**Motorized linear stage for optical benches**

**Who and why**
- Public research institutes and universities buy by tender. They need to move optics and samples along a bench under computer control.
- Their own workshops service the stages for ten years or more.

**Performance**
- Travel 500 mm; speed 120 mm/s, reached within 0.2 s.
- Payload 20 kg, centred over any threaded hole of the table; cables on the payload may drag with 50 N.
- Commanded half steps of 0.03 mm or finer; position readback of 0.01 mm or finer.
- Accuracy 0.03 mm over the travel at steady temperature; repeatability 0.01 mm.

**Must fit**
- Benches with M6 holes on a 50 mm grid, and with 1/4-20 holes on a 1 inch grid.
- Fixtures on the table: nine 1/4-20 UNC holes on a 25.4 mm grid, eight more round a 101.6 mm square, and eight 8-32 UNC holes round a 69.86 mm square.
- Existing controllers: two-phase stepper drivers, 1.5 A a phase, in half steps; 24 V sensor supply. Motor, limit and origin signals on a DA-15, position signals, with their 5 V supply, on a DE-9.

**Size and mass**
- At most 820 x 135 x 65 mm and 12 kg, so that one person can place it.

**Use and safety**
- Clean laboratory, always flat on the bench; storage from 0 to 50 °C.
- Openings along the travel no wider than 6 mm.
- A hand leaning on the covers with 50 N does no harm.
- A broken limit wire stops the axis. Running past a limit at full speed does no damage.
- Greasing with covers, payload and bench screws in place.

**Business**
- 150 a year.
- Tender price below €4,500; works cost below €2,000.

---

**What the brief asks of the machine**

The worst payload position is a corner hole, 50.8 mm off both centre lines. There 196 N gives 196 x 0.0508 = 10 N m in pitch and the same in roll. With about 1 kg of carriage, 21 kg must reach 120 mm/s in 0.2 s: 21 x 0.6 = 13 N. Cable drag brings this to 63 N, before friction in guide and seals.

**1. The bench screws set the width**

Screw rows 150 mm apart exceed the 135 mm limit, and rows 50 mm apart lie under the guide. That leaves 100 mm, or 101.6 mm on inch benches. M6 heads 10 mm across leave 90 mm for the body.

- Two size-15 rails, with blocks 34 mm wide on each side of a ball nut of about 26 mm, need 94 mm before any cover. They also need a long bed machined true for both.
- A U-shaped steel rail with the screw inside is 60 mm wide and comes as one unit, its nut ground into the guide block. I take this one, with a body 87 mm wide.

Buying the guide ground, preloaded and sealed also serves the cost aim, as 150 stages a year do not pay for a raceway grinder.

For the size-33 class I take static ratings of 20 kN, 166 N m in pitch and 428 N m in roll. The corner load then leaves a static safety of 1 / (10/166 + 10/428 + 0.196/20) = 10.7.

**2. A 10 mm lead meets both step and speed**

A belt on a 16-tooth pulley of 2 mm pitch moves 32 mm a turn, or 0.08 mm a half step, which is too coarse. A ball screw of 10 mm lead gives 10/400 = 0.025 mm. A 5 mm lead would be finer, but needs 1,440 rpm, where a stepper has lost more torque; 10 mm needs 720 rpm.

A NEMA 17 motor should give 0.3 N m at that speed: 0.3 x 2π x 0.9 / 0.01 = 170 N against the 63 N. The turning screw and rotor act like ½ x (0.36 x 0.005² + 0.1 x 0.013²) x (2π/0.01)² = 5 kg more, or 3 N. The other 104 N is for friction.

The motor stands in line with the screw, through a clamping disc coupling. Beside the body it would cover bench holes. The screw lies 28 mm above the bench, so the 42 mm motor fits between a floor and a low roof.

**3. The motor end holds the screw, and the far end lets it grow**

Two opposed 8 x 22 x 7 angular-contact bearings take thrust both ways. A retainer clamps their outer rings, and a locknut clamps the inner rings between collars. The far 6 x 15 x 5 bearing slides in its bore.

Each end block sits on two dowels in the rail's end, one in a hole and one in a slot. Hole, slot and bearing seat are cut in one set-up, so no shimming is needed.

**4. The table reaches round a fixed cover**

Bellows that fold to a tenth of their stretch would add about 50 mm at each end, or some 840 mm in all. A fixed top cover adds nothing. The saddle's wings pass out through side slots 5.2 mm high and carry the table above the cover.

The wings are 3.5 mm thick. With the corner load, the line load at a wing's end is (98 + 101)/80 + 5,000 x 40/42,667 = 7.2 N/mm. On a 12 mm lever, this gives 7.2 x 12 / (3.5²/6) = 42 MPa. The saddle's 4.7 mm web, on a 31 mm lever at the block's edge, sees more: 7.2 x 31 / (4.7²/6) = 61 MPa, which is low against the yield of 6061-T6, about 240 MPa. The worst saddle screw sees 2 x 10/(2 x 0.03) = 330 N, little for an M5.

The top cover spans 607 mm. Two ribs raise its second moment from about 250 to 810 mm⁴, and cut its sag with free ends from 0.58 to 0.22 mm. A hand still pushes it down, so four acetal pads on the saddle, 0.7 mm below the cover, touch first.

At the far end the slots' inner corners, beside these ribs, would pass a 6.2 mm rod. Two horns on the end block fill them, 0.5 mm inside the cover's lips, and leave 5.2 mm there too. The saddle never reaches them.

**5. The base is thin steel**

Aluminium would grow 0.007 mm a kelvin more than the 600 mm steel rail and bend the bolted pair. Steel matches it, but each millimetre of thickness weighs 0.55 kg, and a 10 mm plate would break the 12 kg limit. At 5 mm, the rail's M5 screws get 4.6 mm of thread and stay clear of the bench. Each of the 22 bench slots runs from its metric to its inch position.

**6. No cable moves**

A linear scale would read the table itself, but adds a costly scale and, with its head on the carriage, a flexing cable. A 500-pulse encoder on the motor's rear shaft gives 10/2,000 = 0.005 mm a count. Its index pulse sets home, and the origin sensor only picks the turn.

The sensors stand on fixed boards beside the rail, and a steel flag passes through them. Limit outputs conduct until shaded, so a broken wire reads as a limit. They switch at ±250.5 mm, and urethane bumpers wait at ±253 mm. With screw and rotor counted, stopping in 2.5 mm takes 26 x 0.12²/(2 x 0.0025) = 75 N, which the motor has.

Straight on 24 V the sensors' LEDs would burn out, so each board carries a 1.5 kΩ resistor in series. An LED drops about 1.2 V and so draws (24 - 1.2)/1,500 = 15 mA. The resistor gives off 22.8²/1,500 = 0.35 W and is rated for 1 W. The origin board's two LEDs stand in series on one resistor, so the three boards draw 45 mA in all.

**7. Processes for 150 a year**

- **Covers:** extruded 6063-T6, about 90 m of top and 180 m of side profile a year. One side profile serves both hands when turned end for end. The far screws stand in slots, to let the aluminium grow.
- **Saddle, table, end blocks, motor seat and motor housing:** milled 6061-T6, anodised. A die for the housing would not pay at this number.
- **Base, flag, floor and connector bracket:** laser-cut sheet or plate.
- **Retainer, collars and locknut:** turned C45.
- **Bought:** guide, bearings, coupling, motor, encoder, connectors, sensors and fasteners.

**Assembly**

1. Press the dowels into the rail, set the guide on the base and tighten its twelve screws from the middle outward.
2. Put the first collar on the screw. Fill the bearing housing, bolt it to the rail, and fit the second collar and the locknut.
3. Fit the far bearing, circlip and end block.
4. Join motor, encoder and motor seat, bolt the seat on and clamp the coupling through its hatch.
5. Hang the connector bracket under the seat, with both connectors already soldered, and plug in.
6. Fit boards, clips, cover supports and stops. The sensor wires run along the rail's foot.
7. Fit the saddle with pads and flag, then set the limits and the index.
8. Fit side covers, motor housing, floor, top cover and, last, the table.

**Service**

- Grease: drive to the far end of the 500 mm travel, pull the cap from the end block, and push a straight nozzle up to 10 mm wide onto the nipple, 15.5 mm inside.
- Motor: with the table at mid travel, undo the top cover's four screws and slide the cover 10 mm toward the far end. It overlaps the motor housing by 305.9 - 300.1 = 5.8 mm, measured from mid travel, so the housing, with its own four screws out, then lifts off and the table stays on.

**Check against the brief**

| Target | Verdict |
|---|---|
| Travel 500 mm | Met: 501 between limits |
| 120 mm/s in 0.2 s, 50 N drag | To be tested: motor torque on the users' drivers, and friction |
| 20 kg over any hole | To be confirmed: wings and saddle screws hold by calculation, but the guide's ratings are assumed for its class |
| Half step, readback | Met: 0.025 and 0.005 mm |
| Accuracy, repeatability | To be tested; they rest on the precision-grade, preloaded screw |
| Bench, table, controller | Met for bench and table: slots serve both grids, threads as asked; for the controller, connectors are as asked and the sensors' LEDs draw 15 mA on 24 V; to be tested: whether the sensors' outputs can switch the users' inputs |
| Size, mass | Met: 741 x 120 x 56.7 mm, 10.2 kg |
| Storage 0 to 50 °C | Met for the covers: they shift 0.21 mm from 20 °C, slots allow 0.3; to be confirmed for the bought units |
| Openings | Met: 5.2 mm along both sides and at the far end, where the end block's horns fill the slots' inner corners |
| 50 N on covers | To be tested |
| Broken limit wire | Met at the stage: the output opens; the controller must read that as a limit |
| Overrun at full speed | To be tested: 0.19 J, and the motor's push, into two bumpers |
| Greasing | Met: through the 11 mm port in the end block, with only its cap pulled |
| Ten years or more of service | Not shown: the life of guide, screw and bearings is to be worked out from their dynamic ratings and the users' yearly travel before release |
| Cost | Not costed: parts and labour must be summed against the €2,000 works cost, and the price set against €4,500, before release; the bought guide, rotary encoder and extruded covers serve it |

**Weak spots I accept**

- The side slots are open to dust.
- There is no brake, so the table can be pushed when power is off.
- The encoder does not see the screw grow, about 0.006 mm a kelvin over the travel.
- The sensor boards stand 0.5 mm inside the side cover, so the hand test must press there.
- A motor change means shifting the top cover and lifting off the motor housing.

design.py (build123d, millimetres) builds the pieces and their assembly, and ends with product, the parts list, where each made piece names the folder of its shop programs. Its other words: bodies: what moves as one, the first standing still; joins: how the copies of a body hold; joints: a tree, each at 0 in the pose drawn; stops: copies that meet at the end of a range; couples: gears, screws, belts and cables; cables: drawn only; order: each copy with the way it comes from, and how far; show: about six seconds of the product at work; stands: false if it is held, hung or bolted down; mounted: what a wall, door or bench holds; carries: the load of its use; yearly: how many are made in a year; spec: the ratings, loads, sizes and flows of such a product; drives: what moves each axis; tools: tool points with their payload; unit: two parts of one bought reducer or screw. Part 1 of 2:

FILE: design.py
"""Motorized linear stage: 500 mm travel, ball screw in a U-rail guide, two-phase stepper with encoder, inch table."""

import math
from collections import namedtuple

from build123d import *


# x runs from the motor to the far end, and the table stands at mid travel. Most single pieces are built where they sit.
UP, DOWN, FAR, REAR, LEFT, RIGHT = (0, 0, 1), (0, 0, -1), (1, 0, 0), (-1, 0, 0), (0, 1, 0), (0, -1, 0)
SIDES = (-1, 1)
STANDING, HANGING = (Align.CENTER, Align.CENTER, Align.MIN), (Align.CENTER, Align.CENTER, Align.MAX)

Thread = namedtuple("Thread", "d pitch core clear")
M25, M3, M4, M5 = Thread(2.5, 0.45, 2.05, 2.9), Thread(3, 0.5, 2.5, 3.4), Thread(4, 0.7, 3.3, 4.5), Thread(5, 0.8, 4.2, 5.5)
M8_FINE = Thread(8, 0.75, 7.25, 9)
UNC_QUARTER, UNC_8 = Thread(6.35, 1.27, 5.1, 7), Thread(4.17, 0.794, 3.4, 4.5)  # 1/4-20 and 8-32 UNC
RUN_OUT = 3  # pitches drilled below a blind thread
DOWEL_D, DOWEL_L, DOWEL_HOLE = 3, 10, 6  # m6 pins, pressed to the floor of the rail's holes; they push into H7 holes in base and end blocks
REAM_STOCK, REAM_RUN_OUT = 0.2, 0.6  # a reamed hole is drilled so much smaller and deeper
EDGE, LEAD_IN, SEAM = 0.6, 0.4, 0.1  # chamfer on outer edges, chamfer at seats, half the gap between covers
SINK_D, SINK_HEAD = 5, 4.7  # countersink and head of the M2.5 cover screws
SUNK = (SINK_D - SINK_HEAD) / 2
SLIDE = 0.6  # the long covers' far screws stand in slots, as aluminium outgrows the steel rail by 0.007 a kelvin


def four(a, b):
    """The corners of a rectangle about the origin."""
    return [(i * a, j * b) for i in SIDES for j in SIDES]


# Axis
TRAVEL, OVERTRAVEL, LEAD = 500, 3, 10
STROKE = TRAVEL / 2 + OVERTRAVEL
AXIS_Z = 28  # height of the screw

# Base: its slots take M6 on the 50 mm bench grid and 1/4-20 on the 2 inch grid
BASE_L, BASE_W, BASE_T, BASE_STRAIGHT, BASE_R, BASE_EDGE = 600, 120, 5, 524, 50, 0.3
METRIC_GRID, INCH_GRID, BENCH_SLOT_W = 50, 50.8, 7
BENCH_SLOTS = [((n * METRIC_GRID, s * METRIC_GRID), (n * INCH_GRID, s * INCH_GRID)) for s in SIDES for n in range(-5, 6)]

# Guide: a catalogue U-rail actuator of size 33 (KR33 class), ordered with pin holes and without its end housings
RAIL_END, RAIL_W, RAIL_H, CHANNEL_W, FLOOR_T = BASE_L / 2, 60, 23, 40, 9
RAIL_TOP, FLOOR_Z = BASE_T + RAIL_H, BASE_T + FLOOR_T
RAIL_BOLTS = [(x, s * 15) for s in SIDES for x in range(-250, 251, 100)]
RAIL_CBORE_D, RAIL_CBORE_H = 9.5, 5.4
RAIL_WASHER_BORE, RAIL_WASHER_D, RAIL_WASHER_T, LOW_HEAD = 5.4, 9, 1.8, 3.5  # DIN 25201 washers under DIN 7984 heads: a grip of 5.4, all below the floor
RAIL_SEAT_Z, RAIL_SCREW_L = FLOOR_Z - RAIL_CBORE_H, 10
RAIL_DOWELS, DOWEL_SLOT_L = [(0, 0), (280, 0)], 5  # the base has a hole for the first, amid the screws, and a slot for the second
END_BOLTS = [(s * 25, z) for s in SIDES for z in (11.5, 24.5)]  # y, z in both ends of the rail
END_DOWELS = [(s * 17, 10) for s in SIDES]  # bored true to the raceways; they put both bearings within 0.02 of the nut's axis
END_SLOT_L, END_SLOT_W, END_SLOT_DEPTH, END_SLOT_WAY = 3.5, DOWEL_D + 0.01, 5, 5.3  # each end block has a hole for the first and a slot for the second
END_THREAD, END_CBORE_D, END_GRIP = 9, 7.5, 5

# Its block, which is also the ball nut
BLOCK_END, BLOCK_W, BLOCK_BOTTOM, BLOCK_TOP, BLOCK_R, NUT_BORE = 27, 37.4, 15, 38, 1, 10.2
SADDLE_BOLTS, SADDLE_THREAD = four(15, 15), 9
BALL_D, ROW_BALLS, BALL_PITCH, RACE_Y, RACE_Z = 4, 12, 4.5, (BLOCK_W + CHANNEL_W) / 4, 21
RACES = [(s * RACE_Y, RACE_Z) for s in SIDES]
ARCH_R, CROWN_L, CROWN_RISE = 0.52 * BALL_D, 3, 0.3  # gothic arches, relieved where the balls enter the block
CAP_T, CAP_TOP, CAP_BORE, TONGUE_GAP, CAP_THREAD = 8.5, 37.5, 12, 0.25, 6
CAP_BOLTS = [(s * y, z) for s in SIDES for y, z in ((7.5, 34.5), (6, 18))]
WIPER_T, WIPER_PLATE_T, SEAL_BITE, SEAL_Z, SEAL_T = 1.5, 1, 0.2, 26, 1  # the lips press on rail and screw
CARRIAGE_END = BLOCK_END + CAP_T + WIPER_T + WIPER_PLATE_T
NIPPLE, NIPPLE_THREAD, GREASE_WAY = (14.5, 30.5), 8, 1.5  # y, z on the block's far end

# Stops and grease port
BUMPER_D, BUMPER_SEAT_D, BUMPER_SEAT = 8, 8.2, 4  # the cord is glued in; a blow only presses it onto the floor of its seat
BUMPER_L = RAIL_END - STROKE - CARRIAGE_END + BUMPER_SEAT
BUMPERS = [(s * 14.5, 19.5) for s in SIDES]
GREASE_PORT_D, PORT_CAP_T = 11, 1  # with the table at the far limit, a straight nozzle of up to 10 meets the nipple 15.5 inside the end block

# Saddle and table
SADDLE_L, SADDLE_W, WING_BOTTOM, WING_EDGE, PAD_TOP = 80, 107, 36.7, 1, 47.7
SADDLE_TOP, WING_TOP, PAD_Y, KEEL_Y, KEEL_Z, SADDLE_SINK_D, PILOT_PLAY = 42.7, 40.2, 45, 36, 28.5, 11.4, 0.1
STEP_Y = (BLOCK_W + PILOT_PLAY) / 2
WING_R, GROOVE_R = 1.5, 1  # fillets at both roots of a wing, and in the grooves
SLIDERS, SLIDER_D, SLIDER_SEAT, SLIDER_PROUD, SLIDER_GRIP = four(34, 12), 6, 3.2, 0.3, 0.1  # the top cover meets these pads before any metal
TABLE_W, TABLE_R, TABLE_TOP, TABLE_BOTTOM = 120, 5, 56.7, 46.7
RELIEF_Z, RELIEF_W, RELIEF_R = 51.7, 87, 2
RELIEF_X = 57  # only the ends are relieved: the threads stay 8 deep, and the table clears the housing with the bumpers squeezed by 3.5
TABLE_BOLTS = [(x, s * 49.5) for s in SIDES for x in (-30, -10, 10, 30)]
TABLE_CBORE_D, TABLE_CBORE_H, THREAD_MOUTH = 8, 5.5, 0.2
GRID = [(i, j) for i in (-1, 0, 1) for j in (-1, 0, 1)]
TABLE_QUARTERS = [(i * INCH_GRID / 2, j * INCH_GRID / 2) for i, j in GRID] + [(i * INCH_GRID, j * INCH_GRID) for i, j in GRID if i or j]
TABLE_EIGHTS = [(i * 34.93, j * 34.93) for i, j in GRID if i or j]

# Covers
BODY_Y, SKIRT_Z, SLOT_BOTTOM, SLOT_TOP, COVER_TOP, FAR_X, FAR_R = 43.5, 6.5, 36, 41.2, 45.7, 311, 10
COVER_X, COVER_T, COVER_LIP_Y = -306, 2, 35
HORN_Y = COVER_LIP_Y - 0.5  # the end block's horns fill the slots' inner corners, clear of the top cover's lips
COVER_SEAT = COVER_TOP - COVER_T
RIB_Y, RIB_W, RIB_Z = 27.5, 4, 38
GROOVE_W, GROOVE_Z, NOTCH_R, RIB_NOTCH_X = 6, 36.8, 3, COVER_X - 0.5  # room for the ribs in saddle and end blocks
GROOVE_IN, GROOVE_OUT = RIB_Y - GROOVE_W / 2, RIB_Y + GROOVE_W / 2
COVER_BOLTS_REAR, COVER_BOLTS_FAR = ([(x, s * 18.5) for s in SIDES] for x in (-302.5, 305))
SIDE_T, SIDE_LIP_Y, SIDE_LIP_T, SIDE_END = 2.5, 37.5, 5, 306
EAR_X = SIDE_END - SEAM + SLIDE  # the end block's ears leave the side covers room to grow
SIDE_BOLT_X, SIDE_BOLT_Z, COVER_THREAD = 288.5, 19, 6
SUPPORT_L, SUPPORT_H, TUNNEL_W, TUNNEL_H, SUPPORT_BOLT_X, SUPPORT_BOLT_Y = 20, 16.5, 4, 7, 6.5, 37.5
STOP_X, STOP_L, STOP_H, STOP_TUNNEL_H = 80, 10, 8.5, 4.5

# Motor housing
REAR_X, REAR_R, HOUSING_TOP, BEVEL_X, SLOT_X, RECESS_W, RECESS_DEPTH = -429, 14, 50.7, -315, -330, 60, 0.4
HOUSING_BOLTS = [(x, s * 20) for x in (-325.5, -350.5) for s in SIDES]
PORT_X, PORT_Z, WINDOW_H = -360, 23, 18
WINDOW_W = {-1: 45, 1: 37}  # by side
WINDOW_R = 1  # corners of windows and slots
WALL, POCKET_R, CHEEK_X, RAMP_X, BROW_X, BROW_Z = 2, 8.5, -329, -336, -318, 43.9
MOTOR_ROOM_X, MOTOR_ROOM_L, MOTOR_ROOM_W, MOTOR_ROOM_Z = -387.5, 53, 48, 49.3
PAN_T, PAN_INSET, PAN_WINDOW = 1, 1.2, (22, 30)  # the housing's floor

# Screw and its bearings
SCREW_D, SCREW_STARTS, SCREW_BALL_D, SCREW_BALL_CIRCLE = 10, 2, 2, 10.4
THRUST_BORE, THRUST_D, THRUST_W, LIP_T, LIP_BORE = 8, 22, 7, 2.5, 17
FAR_BORE, FAR_D, FAR_W, FAR_SEAT, FAR_BEARING_X = 6, 15, 5, 9.5, 301  # the seat's floor is 1.5 clear of the screw's end
CLIP_GROOVE, CLIP_T = 5, 0.7
COLLAR_BORE, COLLAR_D, COLLAR_L, LOCKNUT_D, LOCKNUT_L, LOCKNUT_AF, PAD_T = 8.1, 12, 6.5, 17, 6.5, 14, 1
RETAINER_D, RETAINER_T, RETAINER_NOSE, RETAINER_GAP, RETAINER_CIRCLE, RETAINER_THREAD, SLIP = 35, 3, 3, 0.5, 29, 8, 0.04
RETAINER_BOLTS = four(*[RETAINER_CIRCLE / 2 * math.cos(math.pi / 4)] * 2)
THRUST_X = -RAIL_END - LIP_T
NOSE_X = THRUST_X - 2 * THRUST_W
RETAINER_X = NOSE_X - RETAINER_NOSE
SEAT_X = RETAINER_X + RETAINER_GAP
LOCKNUT_X = NOSE_X - COLLAR_L
DRIVE_D, DRIVE_X, DRIVE_END = 6, -330, -342

# Motor seat, coupling and motor (NEMA 17)
SEAT_L, SEAT_W, SEAT_H, SEAT_FLANGE, SEAT_RECESS, SEAT_THREAD = 45, 45, 40, 6, 11, 8
SEAT_TOP, SEAT_BOTTOM, MOTOR_X = AXIS_Z + SEAT_H / 2, AXIS_Z - SEAT_H / 2, SEAT_X - SEAT_L
SEAT_BOLTS = [(y, AXIS_Z + z) for y, z in four(26, 10)]
MOTOR_BOLTS, MOTOR_CBORE_D, MOTOR_CBORE_H = four(15.5, 15.5), 6, 4
COUPLING_X, COUPLING_D, COUPLING_L, HUB_L, CLAMP_Y, CLAMP_SEAT = -332, 19, 25, 8.5, 6, 2.5
CLAMPS_X = (COUPLING_X - HUB_L / 2, COUPLING_X - COUPLING_L + HUB_L / 2)
HATCH_L, HATCH_W, HATCH_R, HATCH_Z = 26, 19, 3.5, 32
MOTOR_W, MOTOR_L, PILOT_D, SHAFT_D, SHAFT_L, ENCODER_L, ENCODER_EAR_Z = 42, 47, 22, 5, 20, 14, 17
ENCODER_X = MOTOR_X - MOTOR_L
SHAFT_FLAT, DISC_HUB_D, DISC_SCREW_Z, DISC_SCREW_L, KEY_HOLE = 2, 9, -4, 3, 2  # the encoder's disc is held by a set screw on the rear shaft's flat
MOTOR_SOCKET_X, PLUG_Y, PLUG_GRIP = -401, 24.5, 0.02

# Connectors: D-subminiature DA-15 for drive and sensors, DE-9 for the encoder
Dsub = namedtuple("Dsub", "pins flange posts shell")
DSUB = {-1: Dsub(15, 39.2, 33.3, 24.7), 1: Dsub(9, 30.8, 25, 16.3)}  # by side
DSUB_PITCH, DSUB_ROWS, DSUB_FLANGE_T, DSUB_FRONT, DSUB_BACK, DSUB_TAILS, DSUB_PIN_D, DSUB_CUP_D = 2.77, 2.84, 0.8, 6, 4, 6.5, 0.6, 1.6
BRACKET_T, BRACKET_R, BRACKET_L, BRACKET_Y, BRACKET_TOP, FORK_Z, FORK_OVER, NOTCH_W = 3, 1.9, 42, 34, 32.5, 17.4, 3.3, 44
BRACKET_Z, BRACKET_STEP_X, BRACKET_THREAD = SKIRT_Z + BRACKET_T, PORT_X + BRACKET_L / 2 + 0.5, 6.5
BRACKET_BOLTS = [(-350, s * 8) for s in SIDES]
PAN_BOLTS = [(PORT_X + x, y) for x, y in four(15, 25.5)]

# Sensors
SENSOR_Y, STANDOFF_H, BOARD_W, BOARD_T, BOARD_FRONT, BOARD_SLOT = -35.5, 8, 10, 1.6, -38, (5.7, 2.7)
BOARD_Z = BASE_T + STANDOFF_H
FLAG_W, FLAG_T, FLAG_Y, FLAG_TOP, FLAG_BOTTOM = 12, 0.8, -19, 32, 18.8
FLAG_BOLTS, FLAG_SEAT_W = [(s * 3, -21.8) for s in SIDES], FLAG_W + 2 * PILOT_PLAY
LIMIT_X, ORIGIN_GAP = TRAVEL / 2 + 0.5 + FLAG_W / 2, 8
Board = namedtuple("Board", "sensors slots end")
LIMIT_BOARD, ORIGIN_BOARD = Board((0,), (-25, 8.5), 14), Board((0, ORIGIN_GAP), (-25, 24.5), 30)
BOARDS = [(LIMIT_BOARD, LIMIT_X, 1), (ORIGIN_BOARD, FLAG_W / 2 - ORIGIN_GAP, 1), (LIMIT_BOARD, -LIMIT_X, -1)]  # kind, place, way round
STANDOFFS = [(x + way * slot, SENSOR_Y) for board, x, way in BOARDS for slot in board.slots]
SENSOR_LEADS, LEAD_HOLE = four(1.27, 2.75), 0.8
SOCKET_X, SOCKET_H, PLUG_OUT = BOARD_FRONT + 1, 3, 2.5
RESISTOR_X = -12  # between the board's screw and its first sensor, under the flag's way
CLIPS = [(x, -37.3) for x in (-170, 150)]
CLIP_FOOT = 1.2
SUPPORTS, STOPS = four(SIDE_BOLT_X, 1), four(STOP_X, 1)
SUPPORT_BOLTS = [(x + i * SUPPORT_BOLT_X, s * SUPPORT_BOLT_Y) for x, s in SUPPORTS for i in SIDES]
STOP_BOLTS = [(x, s * SUPPORT_BOLT_Y) for x, s in STOPS]

# Junction board behind the drive connector, measured from that connector's middle
JUNCTION_REAR, JUNCTION_FRONT, JUNCTION_BOTTOM, JUNCTION_TOP, PIN_HOLE = -21, 28, -7, 23, 1
MOTOR_MOUTH, MOTOR_SOCKET_H = (JUNCTION_REAR + 1, 16), 5.5
SENSOR_MOUTHS = [(JUNCTION_FRONT - 1, v) for v in (11, 3, 18.5)]  # in the order of BOARDS


# ---------------------------------------------------------------- features

def level(z, points):
    return [(x, y, z) for x, y in points]


def across(x, points):
    return [(x, y, z) for y, z in points]


def about_axis(points):
    return [(y, AXIS_Z + z) for y, z in points]


def facing(normal, points):
    """Places on a face that looks along normal."""
    return Locations(*[Plane(origin=point, z_dir=normal) for point in points])


def bore(d, depth, lead_in=0):
    Cylinder(d / 2, depth, align=HANGING, mode=Mode.SUBTRACT)
    if lead_in:
        countersink(d + 2 * lead_in, d - 1)


def countersink(d, small):
    Cone(small / 2, d / 2, (d - small) / 2, align=HANGING, mode=Mode.SUBTRACT)


def tapped(thread, depth):
    bore(thread.d, depth)
    bore(thread.core, depth + RUN_OUT * thread.pitch)


def block(x0, x1, y0, y1, z0, z1, mode=Mode.ADD):
    with Locations(((x0 + x1) / 2, (y0 + y1) / 2, (z0 + z1) / 2)):
        Box(abs(x1 - x0), abs(y1 - y0), abs(z1 - z0), mode=mode)


def outline(corners, plane=Plane.XY):
    """A sketch through corners (u, v) or (u, v, radius)."""
    with BuildSketch(plane) as sketch:
        with BuildLine():
            Polyline(*[corner[:2] for corner in corners], close=True)
        make_face()
        for u, v, radius in (corner for corner in corners if len(corner) > 2):
            fillet(sketch.vertices().sort_by_distance((u, v, 0))[0], radius)
    return sketch.sketch


def both_sides(half):
    """Corners on the +v side, completed by their mirror images in v."""
    return half + [(u, -v, *r) for u, v, *r in reversed(half)]


def symmetric(half):
    """Corners on the +u side, completed by their mirror images in u."""
    return half + [(-u, v, *r) for u, v, *r in reversed(half)]


def prism(corners, x0, x1, mode=Mode.ADD):
    """A section in y and z, drawn from x0 to x1."""
    extrude(outline(corners, Plane.YZ.offset(x0)), x1 - x0, dir=FAR, mode=mode)


def slab(corners, z0, z1, mode=Mode.ADD):
    """An outline in x and y, drawn from z0 to z1."""
    extrude(outline(corners, Plane.XY.offset(z0)), z1 - z0, dir=UP, mode=mode)


def turned(profile, mode=Mode.ADD):
    """Corners (radius, z), revolved about z."""
    revolve(outline(profile, Plane.XZ), Axis.Z, mode=mode)


def ring(inner, outer, length, edge=0.2):
    a, b = inner / 2, outer / 2
    turned([(a + edge, 0), (b - edge, 0), (b, edge), (b, length - edge), (b - edge, length), (a + edge, length), (a, length - edge), (a, edge)])


def chamfered_slot(place, slide, width, mouth_d, depth):
    """A slot along the place's x, whose mouth opens at 45 degrees."""
    with BuildSketch(Plane(place)) as mouth:
        SlotCenterToCenter(slide, mouth_d)
    extrude(mouth.sketch, -(mouth_d - width + LEAD_IN) / 2, taper=45, mode=Mode.SUBTRACT)
    with BuildSketch(Plane(place)) as way:
        SlotCenterToCenter(slide, width)
    extrude(way.sketch, -depth, mode=Mode.SUBTRACT)


def sunk_slot(place, depth):
    """A countersunk slot along the stage, in which a cover slides under its screw."""
    chamfered_slot(place, SLIDE, M25.clear, SINK_D, depth)


# ---------------------------------------------------------------- base

BASE_TAPS = {M5: RAIL_BOLTS, M3: SUPPORT_BOLTS + STOP_BOLTS, M25: STANDOFFS + CLIPS}


def make_base():
    with BuildPart() as base:
        with BuildSketch():
            RectangleRounded(BASE_STRAIGHT + 2 * BASE_R, BASE_W, BASE_R)
            Rectangle(BASE_L, BASE_W, mode=Mode.INTERSECT)
            for metric, inch in BENCH_SLOTS:
                SlotCenterPoint((Vector(metric) + Vector(inch)) / 2, inch, BENCH_SLOT_W, mode=Mode.SUBTRACT)
        extrude(amount=BASE_T)
        chamfer(base.faces().sort_by(Axis.Z)[-1].outer_wire().edges(), BASE_EDGE)
        for thread, points in BASE_TAPS.items():
            with facing(UP, level(BASE_T, points)):
                bore(thread.d, BASE_T)
        with facing(UP, level(BASE_T, RAIL_DOWELS[:1])):
            bore(DOWEL_D, BASE_T, BASE_EDGE)
        with BuildSketch():
            with Locations(RAIL_DOWELS[1]):
                SlotOverall(DOWEL_SLOT_L, DOWEL_D)
        extrude(amount=BASE_T, mode=Mode.SUBTRACT)
    return base.part


# ---------------------------------------------------------------- the bought guide
# It comes ground, filled, preloaded and sealed. The nut's balls, the ball returns and the retainers inside its block are left out

def raceways(toward, half_length):
    """Gothic arches that touch each row of balls at 45 degrees; toward is 1 in the rail and -1 in the block."""
    shift = (ARCH_R - BALL_D / 2) * math.sin(math.pi / 4)
    for side in SIDES:
        with BuildSketch(Plane.YZ) as arch:
            for flank, mode in ((1, Mode.ADD), (-1, Mode.INTERSECT)):
                with Locations((side * (RACE_Y - toward * shift), RACE_Z + flank * shift)):
                    Circle(ARCH_R, mode=mode)
        extrude(arch.sketch, half_length, both=True, mode=Mode.SUBTRACT)


def make_rail():
    with BuildPart() as rail:
        prism(symmetric([(RAIL_W / 2, BASE_T), (RAIL_W / 2, RAIL_TOP), (CHANNEL_W / 2, RAIL_TOP), (CHANNEL_W / 2, FLOOR_Z)]), -RAIL_END, RAIL_END)
        raceways(1, RAIL_END)
        with facing(UP, level(FLOOR_Z, RAIL_BOLTS)):
            bore(M5.clear, FLOOR_T)
            bore(RAIL_CBORE_D, RAIL_CBORE_H)
        with facing(DOWN, level(BASE_T, RAIL_DOWELS)):
            bore(DOWEL_D, DOWEL_HOLE, LEAD_IN)
        for end in SIDES:
            with facing((end, 0, 0), across(end * RAIL_END, END_BOLTS)):
                tapped(M4, END_THREAD)
            with facing((end, 0, 0), across(end * RAIL_END, END_DOWELS)):
                bore(DOWEL_D, DOWEL_HOLE, LEAD_IN)
    return rail.part


def block_section(top):
    return symmetric([(BLOCK_W / 2, BLOCK_BOTTOM, BLOCK_R), (BLOCK_W / 2, top, BLOCK_R)])


def make_guide_block():
    with BuildPart() as guide:
        prism(block_section(BLOCK_TOP), -BLOCK_END, BLOCK_END)
        raceways(-1, BLOCK_END)
        with facing(FAR, [(BLOCK_END, 0, AXIS_Z)]):
            bore(NUT_BORE, 2 * BLOCK_END)
        for end in SIDES:
            with facing((end, 0, 0), across(end * BLOCK_END, RACES)):
                Cone(BALL_D / 2 - CROWN_RISE, BALL_D / 2 + CROWN_RISE, CROWN_L, align=HANGING, mode=Mode.SUBTRACT)
            with facing((end, 0, 0), across(end * BLOCK_END, CAP_BOLTS)):
                bore(M25.d, CAP_THREAD)
        with facing(UP, level(BLOCK_TOP, SADDLE_BOLTS)):
            tapped(M5, SADDLE_THREAD)
    return guide.part


def block_end(thickness, tongue_gap, passage):
    """A layer on the block's end, from x = 0, with tongues in the rail's raceways and holes for ball screw, cap screws and nipple."""
    prism(block_section(CAP_TOP), 0, thickness)
    with facing(FAR, across(0, RACES)):
        Cylinder(BALL_D / 2 - tongue_gap, thickness, align=STANDING)
    for points, d in (([(0, AXIS_Z)], passage), (CAP_BOLTS, M25.clear), ([NIPPLE], M3.d)):
        with facing(FAR, across(thickness, points)):
            bore(d, thickness)


def make_return_cap():
    """Channels in the face that lies on the block lead the grease from the nipple to the nut and to both rows of balls."""
    with BuildPart() as cap:
        block_end(CAP_T, TONGUE_GAP, CAP_BORE)
        with BuildSketch(Plane.YZ):
            for mouth in (NIPPLE, *RACES):
                SlotCenterPoint((Vector(mouth) + Vector(0, AXIS_Z)) / 2, mouth, GREASE_WAY)
        extrude(amount=GREASE_WAY, mode=Mode.SUBTRACT)
    return cap.part


def make_wiper():
    with BuildPart() as wiper:
        block(0, WIPER_T, -CHANNEL_W / 2 - SEAL_BITE, CHANNEL_W / 2 + SEAL_BITE, FLOOR_Z - SEAL_BITE, SEAL_Z + SEAL_T)
        block_end(WIPER_T, -SEAL_BITE, SCREW_D - 2 * SEAL_BITE)
    return wiper.part


def make_wiper_plate():
    with BuildPart() as plate:
        block_end(WIPER_PLATE_T, 2 * TONGUE_GAP, CAP_BORE)
    return plate.part


def make_side_seal():
    """It closes the gap between block and rail over the balls, from wiper to wiper."""
    with BuildPart() as seal:
        block(-BLOCK_END - CAP_T, BLOCK_END + CAP_T, BLOCK_W / 2, CHANNEL_W / 2 + SEAL_BITE, SEAL_Z, SEAL_Z + SEAL_T)
    return seal.part


# ---------------------------------------------------------------- saddle and table

def make_saddle():
    """Two keels straddle the block and pass under the top cover's ribs; the wings go out through the side slots."""
    with BuildPart() as saddle:
        prism(symmetric([(STEP_Y, BLOCK_TOP), (STEP_Y, KEEL_Z + LEAD_IN), (STEP_Y + LEAD_IN, KEEL_Z), (KEEL_Y, KEEL_Z), (KEEL_Y, WING_BOTTOM, WING_R),
                         (SADDLE_W / 2 - WING_EDGE, WING_BOTTOM), (SADDLE_W / 2, WING_BOTTOM + WING_EDGE), (SADDLE_W / 2, PAD_TOP), (PAD_Y, PAD_TOP),
                         (PAD_Y, WING_TOP, WING_R), (GROOVE_OUT, WING_TOP), (GROOVE_OUT, GROOVE_Z, GROOVE_R), (GROOVE_IN, GROOVE_Z, GROOVE_R),
                         (GROOVE_IN, SADDLE_TOP)]),
              -SADDLE_L / 2, SADDLE_L / 2)
        with facing(UP, level(SADDLE_TOP, SADDLE_BOLTS)):
            bore(M5.clear, SADDLE_TOP - BLOCK_TOP)
            countersink(SADDLE_SINK_D, M5.d)
        with facing(UP, level(SADDLE_TOP, SLIDERS)):
            bore(SLIDER_D, SLIDER_SEAT, LEAD_IN)
        with facing(UP, level(PAD_TOP, TABLE_BOLTS)):
            bore(M4.d, PAD_TOP - WING_BOTTOM)
        block(-FLAG_SEAT_W / 2, FLAG_SEAT_W / 2, -KEEL_Y, -STEP_Y, KEEL_Z, FLAG_TOP, Mode.SUBTRACT)
        with facing(DOWN, level(FLAG_TOP, FLAG_BOLTS)):
            tapped(M25, COVER_THREAD)
    return saddle.part


def make_slide_pad():
    radius, height = (SLIDER_D + SLIDER_GRIP) / 2, SLIDER_SEAT + SLIDER_PROUD
    with BuildPart() as pad:
        turned([(0, 0), (radius, 0), (radius, height - LEAD_IN), (radius - LEAD_IN, height), (0, height)])
    return pad.part


def make_table():
    thickness, rise = TABLE_TOP - TABLE_BOTTOM, RELIEF_Z - TABLE_BOTTOM
    with BuildPart() as table:
        with BuildSketch(Plane.XY.offset(TABLE_BOTTOM)):
            RectangleRounded(TABLE_W, TABLE_W, TABLE_R)
        extrude(amount=thickness)
        chamfer(table.edges().group_by(Axis.Z)[-1], EDGE)
        block(-TABLE_W, TABLE_W, -(SADDLE_W + PILOT_PLAY) / 2, (SADDLE_W + PILOT_PLAY) / 2, TABLE_BOTTOM, PAD_TOP, Mode.SUBTRACT)
        for end in SIDES:  # reliefs that pass over the motor housing
            with BuildSketch(Plane.XY.offset(TABLE_BOTTOM)):
                with Locations((end * (RELIEF_X + TABLE_W / 4), 0)):
                    RectangleRounded(TABLE_W / 2 + 2 * rise, RELIEF_W + 2 * rise, RELIEF_R + rise)
            extrude(amount=rise, taper=45, mode=Mode.SUBTRACT)
        for thread, points in ((UNC_QUARTER, TABLE_QUARTERS), (UNC_8, TABLE_EIGHTS)):
            with facing(UP, level(TABLE_TOP, points)):
                bore(thread.d, thickness, THREAD_MOUTH)
        with facing(UP, level(TABLE_TOP, TABLE_BOLTS)):
            bore(M4.clear, thickness)
            bore(TABLE_CBORE_D, TABLE_CBORE_H)
    return table.part


def make_flag():
    outside, inside = SENSOR_Y - FLAG_T / 2, SENSOR_Y + FLAG_T / 2
    with BuildPart() as flag:
        prism([(FLAG_Y, FLAG_TOP), (outside, FLAG_TOP, 2 * FLAG_T), (outside, FLAG_BOTTOM), (inside, FLAG_BOTTOM),
               (inside, FLAG_TOP - FLAG_T, FLAG_T), (FLAG_Y, FLAG_TOP - FLAG_T)], -FLAG_W / 2, FLAG_W / 2)
        with facing(UP, level(FLAG_TOP, FLAG_BOLTS)):
            bore(M25.clear, FLAG_T)
    return flag.part


# ---------------------------------------------------------------- the screw's supports

def rail_end_holes(end, thickness, dowel_depth):
    """Bolts, dowels and bumper seats of a block on the rail's end. The first dowel places it, and the second, in a slot, only keeps it level."""
    with facing((end, 0, 0), across(end * (RAIL_END + thickness), END_BOLTS)):
        bore(M4.clear, thickness)
        bore(END_CBORE_D, thickness - END_GRIP)
    with facing((-end, 0, 0), across(end * RAIL_END, END_DOWELS[:1])):
        bore(DOWEL_D, dowel_depth, LEAD_IN)
        bore(DOWEL_D - REAM_STOCK, dowel_depth + REAM_RUN_OUT)
    chamfered_slot(at((end * RAIL_END, *END_DOWELS[1]), (-end, 0, 0)), END_SLOT_L - END_SLOT_W, END_SLOT_W, END_SLOT_W + 2 * LEAD_IN, END_SLOT_DEPTH)
    with facing((-end, 0, 0), across(end * RAIL_END, BUMPERS)):
        bore(BUMPER_SEAT_D, BUMPER_SEAT, LEAD_IN)


def make_bumper():
    with BuildPart() as bumper:
        Cylinder(BUMPER_D / 2, BUMPER_L, align=STANDING)
    return bumper.part


def make_bearing_housing():
    """The dowel hole goes right through and the slot is open from behind, to be cut together with the bearing seat."""
    thickness = -RAIL_END - SEAT_X
    with BuildPart() as housing:
        block(SEAT_X, -RAIL_END, -RAIL_W / 2, RAIL_W / 2, SKIRT_Z, COVER_SEAT)
        with facing(REAR, [(SEAT_X, 0, AXIS_Z)]):
            bore(THRUST_D, thickness - LIP_T, LEAD_IN)
            bore(LIP_BORE, thickness)
        with facing(REAR, across(SEAT_X, about_axis(RETAINER_BOLTS))):
            tapped(M3, RETAINER_THREAD)
        with facing(REAR, across(SEAT_X, SEAT_BOLTS)):
            tapped(M3, SEAT_THREAD)
        rail_end_holes(-1, thickness, thickness)
        with facing(REAR, across(SEAT_X, END_DOWELS[1:])):
            bore(END_SLOT_WAY, thickness - END_SLOT_DEPTH)
        for side in SIDES:
            prism([(side * GROOVE_IN, COVER_TOP), (side * GROOVE_IN, GROOVE_Z, NOTCH_R), (side * BODY_Y, GROOVE_Z), (side * BODY_Y, COVER_TOP)],
                  RIB_NOTCH_X, -RAIL_END, Mode.SUBTRACT)
        with facing(UP, level(COVER_SEAT, COVER_BOLTS_REAR)):
            tapped(M25, COVER_THREAD)
    return housing.part


FAR_PLAN = both_sides([(RAIL_END, BODY_Y), (FAR_X, BODY_Y, FAR_R)])


def make_end_block():
    """Its ears carry the side covers' curve round the far corners; the horns on them close the slots beside the top cover's ribs."""
    with BuildPart() as end:
        slab(FAR_PLAN, SKIRT_Z, COVER_SEAT)
        for side in SIDES:
            block(RAIL_END, EAR_X, side * RAIL_W / 2, side * BODY_Y, SKIRT_Z, COVER_SEAT, Mode.SUBTRACT)
            block(RAIL_END, FAR_X, side * HORN_Y, side * BODY_Y, SLOT_BOTTOM, COVER_SEAT, Mode.SUBTRACT)
            block(RAIL_END, FAR_X, side * GROOVE_IN, side * GROOVE_OUT, GROOVE_Z, COVER_SEAT, Mode.SUBTRACT)
        with facing(REAR, [(RAIL_END, 0, AXIS_Z)]):
            bore(FAR_D, FAR_SEAT, LEAD_IN)
        with facing(FAR, across(FAR_X, [NIPPLE])):
            bore(GREASE_PORT_D, FAR_X - RAIL_END, LEAD_IN)
        rail_end_holes(1, FAR_X - RAIL_END, DOWEL_HOLE)
        with facing(UP, level(COVER_SEAT, COVER_BOLTS_FAR)):
            tapped(M25, COVER_THREAD)
    return end.part


def make_retainer():
    """The flange stands off the housing, so that the nose clamps the outer rings; the rim centres the motor seat."""
    inner, nose, rim = LIP_BORE / 2, (THRUST_D - SLIP) / 2, (RETAINER_D - SLIP) / 2
    with BuildPart() as retainer:
        turned([(inner, -RETAINER_NOSE), (nose - LEAD_IN, -RETAINER_NOSE), (nose, LEAD_IN - RETAINER_NOSE), (nose, 0), (rim, 0),
                (rim, RETAINER_T - LEAD_IN), (rim - LEAD_IN, RETAINER_T), (inner, RETAINER_T)])
        with facing(UP, level(RETAINER_T, RETAINER_BOLTS)):
            bore(M3.clear, RETAINER_T)
    return retainer.part


def make_collar():
    with BuildPart() as collar:
        ring(COLLAR_BORE, COLLAR_D, COLLAR_L, LEAD_IN / 2)
    return collar.part


def make_locknut():
    with BuildPart() as nut:
        turned([(0, 0), (LOCKNUT_D / 2 - LEAD_IN, 0), (LOCKNUT_D / 2, LEAD_IN), (LOCKNUT_D / 2, LOCKNUT_L - LEAD_IN), (LOCKNUT_D / 2 - LEAD_IN, LOCKNUT_L), (0, LOCKNUT_L)])
        Box(LOCKNUT_AF, LOCKNUT_D + 1, LOCKNUT_L, align=STANDING, mode=Mode.INTERSECT)
        with facing(UP, [(0, 0, LOCKNUT_L)]):
            bore(M8_FINE.d, LOCKNUT_L)
        with facing(LEFT, [(0, LOCKNUT_D / 2, LOCKNUT_L / 2)]):
            bore(M3.d, LOCKNUT_D / 2)
    return nut.part


HATCH_X = COUPLING_X - COUPLING_L / 2


def make_motor_seat():
    """The hatch on top gives a key its way to the coupling's clamp screws."""
    with BuildPart() as seat:
        block(MOTOR_X, SEAT_X, -SEAT_W / 2, SEAT_W / 2, SEAT_BOTTOM, SEAT_TOP)
        block(SEAT_X - SEAT_FLANGE, SEAT_X, -RAIL_W / 2, RAIL_W / 2, SEAT_BOTTOM, SEAT_TOP)
        with facing(FAR, [(SEAT_X, 0, AXIS_Z)]):
            bore(RETAINER_D, SEAT_RECESS, LEAD_IN)
        with facing(REAR, [(MOTOR_X, 0, AXIS_Z)]):
            bore(PILOT_D, SEAT_L, LEAD_IN)
        with facing(FAR, across(SEAT_X, about_axis(MOTOR_BOLTS))):
            bore(M3.clear, SEAT_L)
            bore(MOTOR_CBORE_D, MOTOR_CBORE_H)
        with facing(FAR, across(SEAT_X, SEAT_BOLTS)):
            bore(M3.clear, SEAT_FLANGE)
        with BuildSketch(Plane.XY.offset(HATCH_Z)):
            with Locations((HATCH_X, 0)):
                RectangleRounded(HATCH_L, HATCH_W, HATCH_R)
        extrude(amount=SEAT_TOP - HATCH_Z, mode=Mode.SUBTRACT)
        with facing(UP, level(SEAT_TOP, HOUSING_BOLTS)):
            tapped(M25, COVER_THREAD)
        block(MOTOR_X, BRACKET_STEP_X, -SEAT_W / 2, SEAT_W / 2, SEAT_BOTTOM, BRACKET_Z, Mode.SUBTRACT)
        with facing(DOWN, level(BRACKET_Z, BRACKET_BOLTS)):
            tapped(M3, BRACKET_THREAD)
    return seat.part


# ---------------------------------------------------------------- covers

RIB_IN, RIB_OUT = RIB_Y - RIB_W / 2, RIB_Y + RIB_W / 2
COVER_SECTION = symmetric([(RIB_IN, COVER_SEAT), (RIB_IN, RIB_Z), (RIB_OUT, RIB_Z), (RIB_OUT, COVER_SEAT), (COVER_LIP_Y, COVER_SEAT), (COVER_LIP_Y, SLOT_TOP),
                           (BODY_Y, SLOT_TOP), (BODY_Y, COVER_TOP - EDGE), (BODY_Y - EDGE, COVER_TOP)])
COVER_PLAN = both_sides([(COVER_X + SEAM, BODY_Y), (FAR_X, BODY_Y, FAR_R)])


def make_top_cover():
    with BuildPart() as cover:
        slab(COVER_PLAN, SLOT_TOP, COVER_TOP)
        chamfer(cover.edges().group_by(Axis.Z)[-1].sort_by(Axis.X)[1:], EDGE)
        block(COVER_X, FAR_X, -COVER_LIP_Y, COVER_LIP_Y, SLOT_TOP, COVER_SEAT, Mode.SUBTRACT)
        for side in SIDES:
            block(COVER_X + SEAM, FAR_X, side * RIB_IN, side * RIB_OUT, RIB_Z, COVER_SEAT)
        with facing(UP, level(COVER_TOP, COVER_BOLTS_REAR)):
            bore(M25.clear, COVER_T)
            countersink(SINK_D, M25.d)
        for point in level(COVER_TOP, COVER_BOLTS_FAR):
            sunk_slot(at(point), COVER_T)
    return cover.part


def side_section(side):
    wall, lip = BODY_Y - SIDE_T, SLOT_BOTTOM - SIDE_LIP_T
    corners = [(wall, SKIRT_Z), (BODY_Y, SKIRT_Z), (BODY_Y, SLOT_BOTTOM - EDGE), (BODY_Y - EDGE, SLOT_BOTTOM), (SIDE_LIP_Y, SLOT_BOTTOM), (SIDE_LIP_Y, lip), (wall, lip)]
    return [(side * y, z) for y, z in corners]


def make_left_cover():
    with BuildPart() as cover:
        prism(side_section(1), SEAM - RAIL_END, SIDE_END - SEAM)
        slab(COVER_PLAN, SKIRT_Z, SLOT_BOTTOM, Mode.INTERSECT)
        with facing(LEFT, [(-SIDE_BOLT_X, BODY_Y, SIDE_BOLT_Z)]):
            bore(M25.clear, SIDE_T)
            countersink(SINK_D, M25.d)
        sunk_slot(at((SIDE_BOLT_X, BODY_Y, SIDE_BOLT_Z), LEFT), SIDE_T)
    return cover.part


def make_right_cover():
    return mirror(make_left_cover(), Plane.XZ)


def spacer(length, height, tunnel_height, bolts_x):
    """A block on the base between rail and side cover; the sensor wires pass through the tunnel at its foot."""
    inner, top = RAIL_W / 2, BASE_T + height
    block(-length / 2, length / 2, inner, BODY_Y - SIDE_T, BASE_T, top)
    block(-length / 2, length / 2, inner, inner + TUNNEL_W, BASE_T, BASE_T + tunnel_height, Mode.SUBTRACT)
    with facing(UP, [(x, SUPPORT_BOLT_Y, top) for x in bolts_x]):
        bore(M3.clear, height)


def make_cover_support():
    with BuildPart() as support:
        spacer(SUPPORT_L, SUPPORT_H, TUNNEL_H, (-SUPPORT_BOLT_X, SUPPORT_BOLT_X))
        with facing(LEFT, [(0, BODY_Y - SIDE_T, SIDE_BOLT_Z)]):
            tapped(M25, COVER_THREAD)
    return support.part


def make_cover_stop():
    """It passes a hand's grip on the side cover to the rail, and so keeps the cover off the boards. The flag runs over it."""
    with BuildPart() as stop:
        spacer(STOP_L, STOP_H, STOP_TUNNEL_H, (0,))
    return stop.part


HOUSING_PLAN = both_sides([(REAR_X, BODY_Y, REAR_R), (-RAIL_END - SEAM, BODY_Y)])
HOUSING_INSIDE = [(REAR_X + WALL, BODY_Y - WALL, REAR_R - WALL), (RAMP_X, BODY_Y - WALL, POCKET_R), (CHEEK_X, SIDE_LIP_Y, WALL)]
HOUSING_ROOM = both_sides(HOUSING_INSIDE + [(BROW_X, SIDE_LIP_Y, POCKET_R)])
HOUSING_MOUTH = both_sides(HOUSING_INSIDE + [(2 * POCKET_R - RAIL_END, SIDE_LIP_Y)])
BEVEL = math.degrees(math.atan2(HOUSING_TOP - COVER_TOP, COVER_X - BEVEL_X))
BEVEL_L = math.hypot(HOUSING_TOP - COVER_TOP, COVER_X - BEVEL_X)
SLOT_EDGE_Z, SLOT_EDGE_L = SLOT_BOTTOM + 0.5, -RAIL_END - SLOT_X  # the side cover's chamfer runs on along the slot's lower edge


def make_motor_housing():
    front = COVER_X - SEAM
    with BuildPart() as housing:
        slab(HOUSING_PLAN, SKIRT_Z, HOUSING_TOP)
        chamfer(housing.edges().group_by(Axis.Z)[-1].sort_by(Axis.X)[:-1], EDGE)
        with Locations(Pos(BEVEL_X, 0, HOUSING_TOP) * Rot(0, BEVEL, 0)):
            block(-BEVEL_L, 3 * BEVEL_L, -BASE_W / 2, BASE_W / 2, 0, BEVEL_L, Mode.SUBTRACT)
            block(-BEVEL_L, 2 * BEVEL_L, -RECESS_W / 2, RECESS_W / 2, -RECESS_DEPTH, 0, Mode.SUBTRACT)
            with Locations(*[Pos(0, side * BODY_Y, 0) * Rot(45, 0, 0) for side in SIDES]):
                Box(3 * BEVEL_L, EDGE * math.sqrt(2), EDGE * math.sqrt(2), mode=Mode.SUBTRACT)
        block(front, -RAIL_END, -BODY_Y, BODY_Y, SLOT_BOTTOM, HOUSING_TOP, Mode.SUBTRACT)
        slab(HOUSING_MOUTH, SKIRT_Z, BROW_Z, Mode.SUBTRACT)
        slab(HOUSING_ROOM, SKIRT_Z, SEAT_TOP, Mode.SUBTRACT)
        with BuildSketch(Plane.XY.offset(SEAT_TOP)):
            with Locations((MOTOR_ROOM_X, 0)):
                RectangleRounded(MOTOR_ROOM_L, MOTOR_ROOM_W, POCKET_R)
        extrude(amount=MOTOR_ROOM_Z - SEAT_TOP, mode=Mode.SUBTRACT)
        for side in SIDES:
            with BuildSketch(Plane.XZ):
                with Locations((PORT_X, PORT_Z)):
                    RectangleRounded(WINDOW_W[side], WINDOW_H, WINDOW_R)
                with Locations((SLOT_X, SLOT_BOTTOM)):
                    RectangleRounded(-SLOT_X, SLOT_TOP - SLOT_BOTTOM, WINDOW_R, align=Align.MIN)
            extrude(amount=BODY_Y, dir=(0, side, 0), mode=Mode.SUBTRACT)
            with BuildSketch(Plane(at((SLOT_X + WINDOW_R + SLOT_EDGE_L / 2, side * BODY_Y, SLOT_EDGE_Z), (0, side, 0)))):
                SlotCenterToCenter(SLOT_EDGE_L, 2 * (SLOT_EDGE_Z - SLOT_BOTTOM + EDGE))
            extrude(amount=-WINDOW_R, taper=45, mode=Mode.SUBTRACT)
        with facing(UP, level(HOUSING_TOP, HOUSING_BOLTS)):
            bore(M25.clear, HOUSING_TOP - SEAT_TOP)
            countersink(SINK_D, M25.d)
    return housing.part


PAN_PLAN = both_sides([(REAR_X + PAN_INSET, BODY_Y - PAN_INSET, REAR_R - PAN_INSET), (-RAIL_END - PAN_INSET, BODY_Y - PAN_INSET, WALL)])


def make_housing_floor():
    with BuildPart() as floor:
        slab(PAN_PLAN, SKIRT_Z - PAN_T, SKIRT_Z)
        with BuildSketch(Plane.XY.offset(SKIRT_Z)):
            with Locations((BRACKET_BOLTS[0][0], 0)):
                RectangleRounded(*PAN_WINDOW, WALL)
            with Locations(*PAN_BOLTS):
                Circle(M3.clear / 2)
        extrude(amount=-PAN_T, mode=Mode.SUBTRACT)
    return floor.part


NOTCH_X = MOTOR_X + 0.5


def make_connector_bracket():
    """A U under the motor seat. Each leg is a fork, into which a connector drops with its board or lead already soldered."""
    inner = BRACKET_Y - BRACKET_T
    with BuildPart() as bracket:
        prism(symmetric([(BRACKET_Y, SKIRT_Z, BRACKET_R + BRACKET_T), (BRACKET_Y, BRACKET_TOP), (inner, BRACKET_TOP), (inner, BRACKET_Z, BRACKET_R)]),
              PORT_X - BRACKET_L / 2, PORT_X + BRACKET_L / 2)
        slab(both_sides([(REAR_X, NOTCH_W / 2), (NOTCH_X, NOTCH_W / 2, WINDOW_R)]), SKIRT_Z, BRACKET_Z, Mode.SUBTRACT)
        for side, dsub in DSUB.items():
            with BuildSketch(Plane.XZ):
                with Locations((PORT_X, FORK_Z)):
                    RectangleRounded(dsub.shell + FORK_OVER, BRACKET_TOP, WINDOW_R, align=(Align.CENTER, Align.MIN))
                with Locations((PORT_X, PORT_Z)):
                    with GridLocations(dsub.posts, 0, 2, 1):
                        Circle(M3.d / 2)
            extrude(amount=BRACKET_Y, dir=(0, side, 0), mode=Mode.SUBTRACT)
        with facing(UP, level(BRACKET_Z, BRACKET_BOLTS)):
            bore(M3.clear, BRACKET_T)
        with facing(UP, level(BRACKET_Z, PAN_BOLTS)):
            bore(M3.d, BRACKET_T)
    return bracket.part


# ---------------------------------------------------------------- boards

def sensor_board(kind):
    """The slots let the switching point be set by 1.5 either way."""
    with BuildPart() as board:
        with BuildSketch():
            with Locations((BOARD_FRONT, 0)):
                Rectangle(kind.end - BOARD_FRONT, BOARD_W, align=(Align.MIN, Align.CENTER))
            with Locations(*[(x, 0) for x in kind.slots]):
                SlotOverall(*BOARD_SLOT, mode=Mode.SUBTRACT)
            with Locations(*[(x + u, v) for x in kind.sensors for u, v in SENSOR_LEADS]):
                Circle(LEAD_HOLE / 2, mode=Mode.SUBTRACT)
        extrude(amount=BOARD_T)
    return board.part


def make_limit_board():
    return sensor_board(LIMIT_BOARD)


def make_origin_board():
    return sensor_board(ORIGIN_BOARD)


def make_junction_board():
    """It sits on the drive connector's pins, and has a socket for the motor and one for each sensor board."""
    with BuildPart() as board:
        with BuildSketch():
            with Locations((JUNCTION_REAR, JUNCTION_BOTTOM)):
                Rectangle(JUNCTION_FRONT - JUNCTION_REAR, JUNCTION_TOP - JUNCTION_BOTTOM, align=Align.MIN)
            with Locations(*contacts(DSUB[-1])):
                Circle(PIN_HOLE / 2, mode=Mode.SUBTRACT)
        extrude(amount=BOARD_T)
    return board.part



SHOULDER_X, THREAD_X, FAR_NECK_X = THRUST_X + COLLAR_L, LOCKNUT_X + 1, RAIL_END - 1

def make_ball_screw():
    """Built along z, which becomes the stage's x."""
    groove_x = FAR_BEARING_X + FAR_W
    steps = [(DRIVE_D, DRIVE_END), (THRUST_BORE, DRIVE_X), (SCREW_D, SHOULDER_X), (THRUST_BORE, FAR_NECK_X), (FAR_BORE, FAR_BEARING_X),
             (CLIP_GROOVE, groove_x), (FAR_BORE, groove_x + CLIP_T + 0.05), (0, groove_x + 2)]
    with BuildPart() as groove:
        with BuildLine() as path:
            Helix(LEAD, LEAD, SCREW_BALL_CIRCLE / 2)
        with BuildSketch(Plane.XZ):
            with Locations((SCREW_BALL_CIRCLE / 2, 0)):
                Circle(SCREW_BALL_D / 2)
        sweep(path=path.line, is_frenet=True)
    with BuildPart() as screw:
        turned([(0, DRIVE_END)] + [corner for (d, z0), (_, z1) in zip(steps, steps[1:]) for corner in ((d / 2, z0), (d / 2, z1))] + [(0, steps[-1][1])])
        chamfer([screw.edges().filter_by(GeomType.CIRCLE).sort_by(Axis.Z)[k] for k in (0, -1)], LEAD_IN)
        turns = int((FAR_NECK_X - SHOULDER_X - LEAD) / LEAD)
        with Locations(*[Pos(0, 0, (k - turns / 2) * LEAD) * Rot(0, 0, 45 + start * 360 / SCREW_STARTS) for k in range(turns) for start in range(SCREW_STARTS)]):
            add(groove.part, mode=Mode.SUBTRACT, clean=False)
    return screw.part


def make_thrust_inner():
    with BuildPart() as inner:
        ring(THRUST_BORE, 12.3, THRUST_W)
        with Locations((0, 0, THRUST_W / 2)):
            Torus((THRUST_BORE + THRUST_D) / 4, 2.03, mode=Mode.SUBTRACT)
    return inner.part


def make_thrust_outer():
    """With its balls and cage."""
    pitch = (THRUST_BORE + THRUST_D) / 4
    with BuildPart() as outer:
        ring(17.7, THRUST_D, THRUST_W, 0.3)
        with Locations((0, 0, THRUST_W / 2)):
            with PolarLocations(pitch, 8):
                Sphere(2)
            Torus(pitch, 0.6)
    return outer.part


def make_far_inner():
    with BuildPart() as inner:
        ring(FAR_BORE, 8.9, FAR_W)
    return inner.part


def make_far_outer():
    with BuildPart() as outer:
        ring(9.1, FAR_D, FAR_W, 0.3)
    return outer.part


def make_circlip():
    with BuildPart() as clip:
        with BuildSketch():
            Circle(5.5)
            Circle(CLIP_GROOVE / 2, mode=Mode.SUBTRACT)
            Rectangle(6, 4.1, align=(Align.MIN, Align.CENTER), mode=Mode.SUBTRACT)
        extrude(amount=CLIP_T)
    return clip.part


def make_coupling():
    """Two slit hubs, two disc packs and a middle ring; z = 0 is the end on the screw."""
    hub, disc, pack = COUPLING_D / 2, COUPLING_D / 2 - 2, 2
    half = [(hub - LEAD_IN, 0), (hub, LEAD_IN), (hub, HUB_L), (disc, HUB_L), (disc, HUB_L + pack), (hub, HUB_L + pack)]
    with BuildPart() as coupling:
        turned(half + [(r, COUPLING_L - z) for r, z in reversed(half)] + [(SHAFT_D / 2, COUPLING_L), (SHAFT_D / 2, COUPLING_L - HUB_L), (4, COUPLING_L - HUB_L),
                                                                         (4, HUB_L), (DRIVE_D / 2, HUB_L), (DRIVE_D / 2, 0)])
        for z in (HUB_L / 2, COUPLING_L - HUB_L / 2):
            block(0, hub, -0.4, 0.4, z - HUB_L / 2, z + HUB_L / 2, Mode.SUBTRACT)
            with facing(LEFT, [(CLAMP_Y, hub, z)]):
                bore(M25.d, COUPLING_D)
                bore(M25.clear, hub)
                bore(4.8, hub - CLAMP_SEAT)
    return coupling.part


def make_motor():
    """The front face is at z = 0 and the shaft points to +z."""
    bell, socket = 9, MOTOR_SOCKET_X - MOTOR_X
    with BuildPart() as motor:
        for top, length, corner in ((0, bell, 3), (-bell, MOTOR_L - 2 * bell, 5), (bell - MOTOR_L, bell, 3)):
            with BuildSketch(Plane.XY.offset(top)) as section:
                Rectangle(MOTOR_W, MOTOR_W)
                chamfer(section.vertices(), corner)
            extrude(amount=-length)
        Cylinder((PILOT_D - SLIP) / 2, 2, align=STANDING)
        block(-MOTOR_W / 2, -PLUG_Y - 3, -6, 6, socket - 8, socket)
        block(-PLUG_Y + 2, -PLUG_Y - 2, -5, 5, socket - 4, socket, Mode.SUBTRACT)
        with facing(UP, [(0, 0, 2)]):
            bore(SHAFT_D + 0.1, MOTOR_L + 2)
        with facing(UP, [(0, 0, -bell)]):
            bore(26.4, MOTOR_L - 2 * bell)
        with facing(UP, level(0, MOTOR_BOLTS)):
            bore(M3.d, 5)
        with facing(DOWN, [(0, side * ENCODER_EAR_Z, -MOTOR_L) for side in SIDES]):
            bore(M25.d, 5)
    return motor.part


def make_motor_rotor():
    with BuildPart() as rotor:
        with Locations((0, 0, SHAFT_L)):
            Cylinder(SHAFT_D / 2, SHAFT_L + MOTOR_L + ENCODER_L - 4, align=HANGING)
        chamfer(rotor.edges().filter_by(GeomType.CIRCLE), LEAD_IN)
        with Locations((0, 0, -MOTOR_L / 2)):
            Cylinder(13, 28)
        block(-SHAFT_D, -SHAFT_FLAT, -SHAFT_D, SHAFT_D, -MOTOR_L - ENCODER_L, -MOTOR_L, Mode.SUBTRACT)
    return rotor.part


def make_encoder():
    """Its face at z = 0 lies on the motor's back; the socket looks forward along the motor's flank, and the hole opposite takes the key."""
    with BuildPart() as encoder:
        Cylinder(14, ENCODER_L, align=HANGING)
        chamfer(encoder.edges().sort_by(Axis.Z)[0], 1)
        with BuildSketch():
            SlotCenterToCenter(2 * ENCODER_EAR_Z, 5.6, rotation=90)
        extrude(amount=-2)
        block(0, PLUG_Y + 3, -6, 6, -10, 0)
        block(PLUG_Y - 2, PLUG_Y + 2, -5, 5, -4, 0, Mode.SUBTRACT)
        bore(10, 2)
        with facing(UP, [(0, 0, -2)]):
            bore(25, ENCODER_L - 4)
        with facing(UP, [(0, side * ENCODER_EAR_Z, 0) for side in SIDES]):
            bore(M25.clear, 2)
        with facing(REAR, [(-14, 0, DISC_SCREW_Z)]):
            bore(KEY_HOLE, 2)
    return encoder.part


def make_encoder_disc():
    """Its hub slips onto the shaft."""
    inner, hub = (SHAFT_D + SLIP / 2) / 2, DISC_HUB_D / 2
    with BuildPart() as disc:
        turned([(inner, -1 - LEAD_IN), (inner + LEAD_IN, -1), (hub, -1), (hub, -6), (12, -6), (12, -6.6), (hub, -6.6), (hub, -9), (inner, -9)])
        with facing(REAR, [(-hub, 0, DISC_SCREW_Z)]):
            bore(M3.d, hub)
    return disc.part


def make_unit_plug():
    """Keyed plug of motor and encoder; it goes in toward -z."""
    with BuildPart() as plug:
        block(-2 - PLUG_GRIP, 2 + PLUG_GRIP, -5, 5, -4, 0)
        block(-2.4, 2.4, -5.6, 5.6, 0, 3)
    return plug.part


def make_motor_socket():
    """JST PH, side entry; its mouth is at x = 0."""
    with BuildPart() as socket:
        block(0, 6, -6, 6, 0, MOTOR_SOCKET_H)
        block(0, 4, -5, 5, MOTOR_SOCKET_H / 2 - 2, MOTOR_SOCKET_H / 2 + 2, Mode.SUBTRACT)
    return socket.part


def contacts(dsub):
    """Contacts in the order of their numbers, seen from the front."""
    upper, lower = (dsub.pins + 1) // 2, dsub.pins // 2
    return [(((count - 1) / 2 - k) * DSUB_PITCH, v) for count, v in ((upper, DSUB_ROWS / 2), (lower, -DSUB_ROWS / 2)) for k in range(count)]


def d_shape(width, height, radius):
    """A connector's D: flanks at 10 degrees, width over the rounded corners."""
    lean = math.radians(10)
    top = width / 2 - radius + radius / math.tan(math.pi / 4 - lean / 2)
    return symmetric([(top, height / 2, radius), (top - height * math.tan(lean), -height / 2, radius)])


def dsub_socket(dsub, tail_d):
    """The flange's back is at z = 0."""
    front = DSUB_FLANGE_T + DSUB_FRONT
    with BuildPart() as socket:
        with BuildSketch():
            RectangleRounded(dsub.flange, 12.5, 1)
            with GridLocations(dsub.posts, 0, 2, 1):
                Circle(1.6, mode=Mode.SUBTRACT)
        extrude(amount=DSUB_FLANGE_T)
        slab(d_shape(dsub.shell, 7.9, 2), DSUB_FLANGE_T, front)
        slab(d_shape(dsub.shell + 2.5, 10.7, 2.5), -DSUB_BACK, 0)
        with Locations(*level(0, contacts(dsub))):
            Cylinder(tail_d / 2, DSUB_TAILS, align=HANGING)
        with facing(UP, level(front, contacts(dsub))):
            bore(1.05, DSUB_FRONT - 1)  # contact holes
    return socket.part


def make_drive_connector():
    return dsub_socket(DSUB[-1], DSUB_PIN_D)


def make_encoder_connector():
    return dsub_socket(DSUB[1], DSUB_CUP_D)


def hexagon(across_flats, height):
    extrude(outline([(across_flats / math.sqrt(3) * math.cos(k * math.pi / 3), across_flats / math.sqrt(3) * math.sin(k * math.pi / 3)) for k in range(6)]), height, dir=UP)


def hex_post(across_flats, height, male, length, female):
    with BuildPart() as post:
        hexagon(across_flats, height)
        Cylinder(male / 2, length, align=HANGING)
        with facing(UP, [(0, 0, height)]):
            bore(female, height - 1.5)
    return post.part


def make_screw_post():
    return hex_post(5, DSUB_FRONT, M3.d, 4, 2.3)


def make_standoff():
    return hex_post(4.5, STANDOFF_H, M25.d, 4, M25.d)


def make_grease_nipple():
    with BuildPart() as nipple:
        hexagon(5, 2.5)
        turned([(0, -NIPPLE_THREAD), (M3.d / 2, -NIPPLE_THREAD), (M3.d / 2, 4), (2.2, 5), (2.2, 6), (1.2, 7.5), (0, 7.5)])
        with facing(UP, [(0, 0, 7.5)]):
            bore(1.2, 7.5 + NIPPLE_THREAD)
    return nipple.part


def make_port_cap():
    """The underside of its head is at z = 0."""
    shank = GREASE_PORT_D / 2 + SEAL_BITE
    with BuildPart() as cap:
        turned([(0, 0), (4, 0), (4, -5), (shank - LEAD_IN, -5), (shank, -4), (shank, 0), (7, 0), (7, PORT_CAP_T - LEAD_IN), (7 - LEAD_IN, PORT_CAP_T), (0, PORT_CAP_T)])
    return cap.part


def make_thread_pad():
    with BuildPart() as pad:
        Cylinder(1.2, PAD_T, align=STANDING)
    return pad.part


def make_photo_sensor():
    """Slotted interrupter; the beam crosses the slot 6 above the board."""
    with BuildPart() as sensor:
        prism(symmetric([(4.15, 0), (4.15, 7.2), (3.2, 8.15), (1.55, 8.15), (1.55, 2.5)]), -2.35, 2.35)
        with Locations(*SENSOR_LEADS):
            Cylinder(0.3, BOARD_T + 1, align=HANGING)
    return sensor.part


def make_series_resistor():
    """Chip resistor of size 2512, in series with the board's LEDs."""
    with BuildPart() as resistor:
        Box(6.3, 3.2, 0.6, align=STANDING)
    return resistor.part
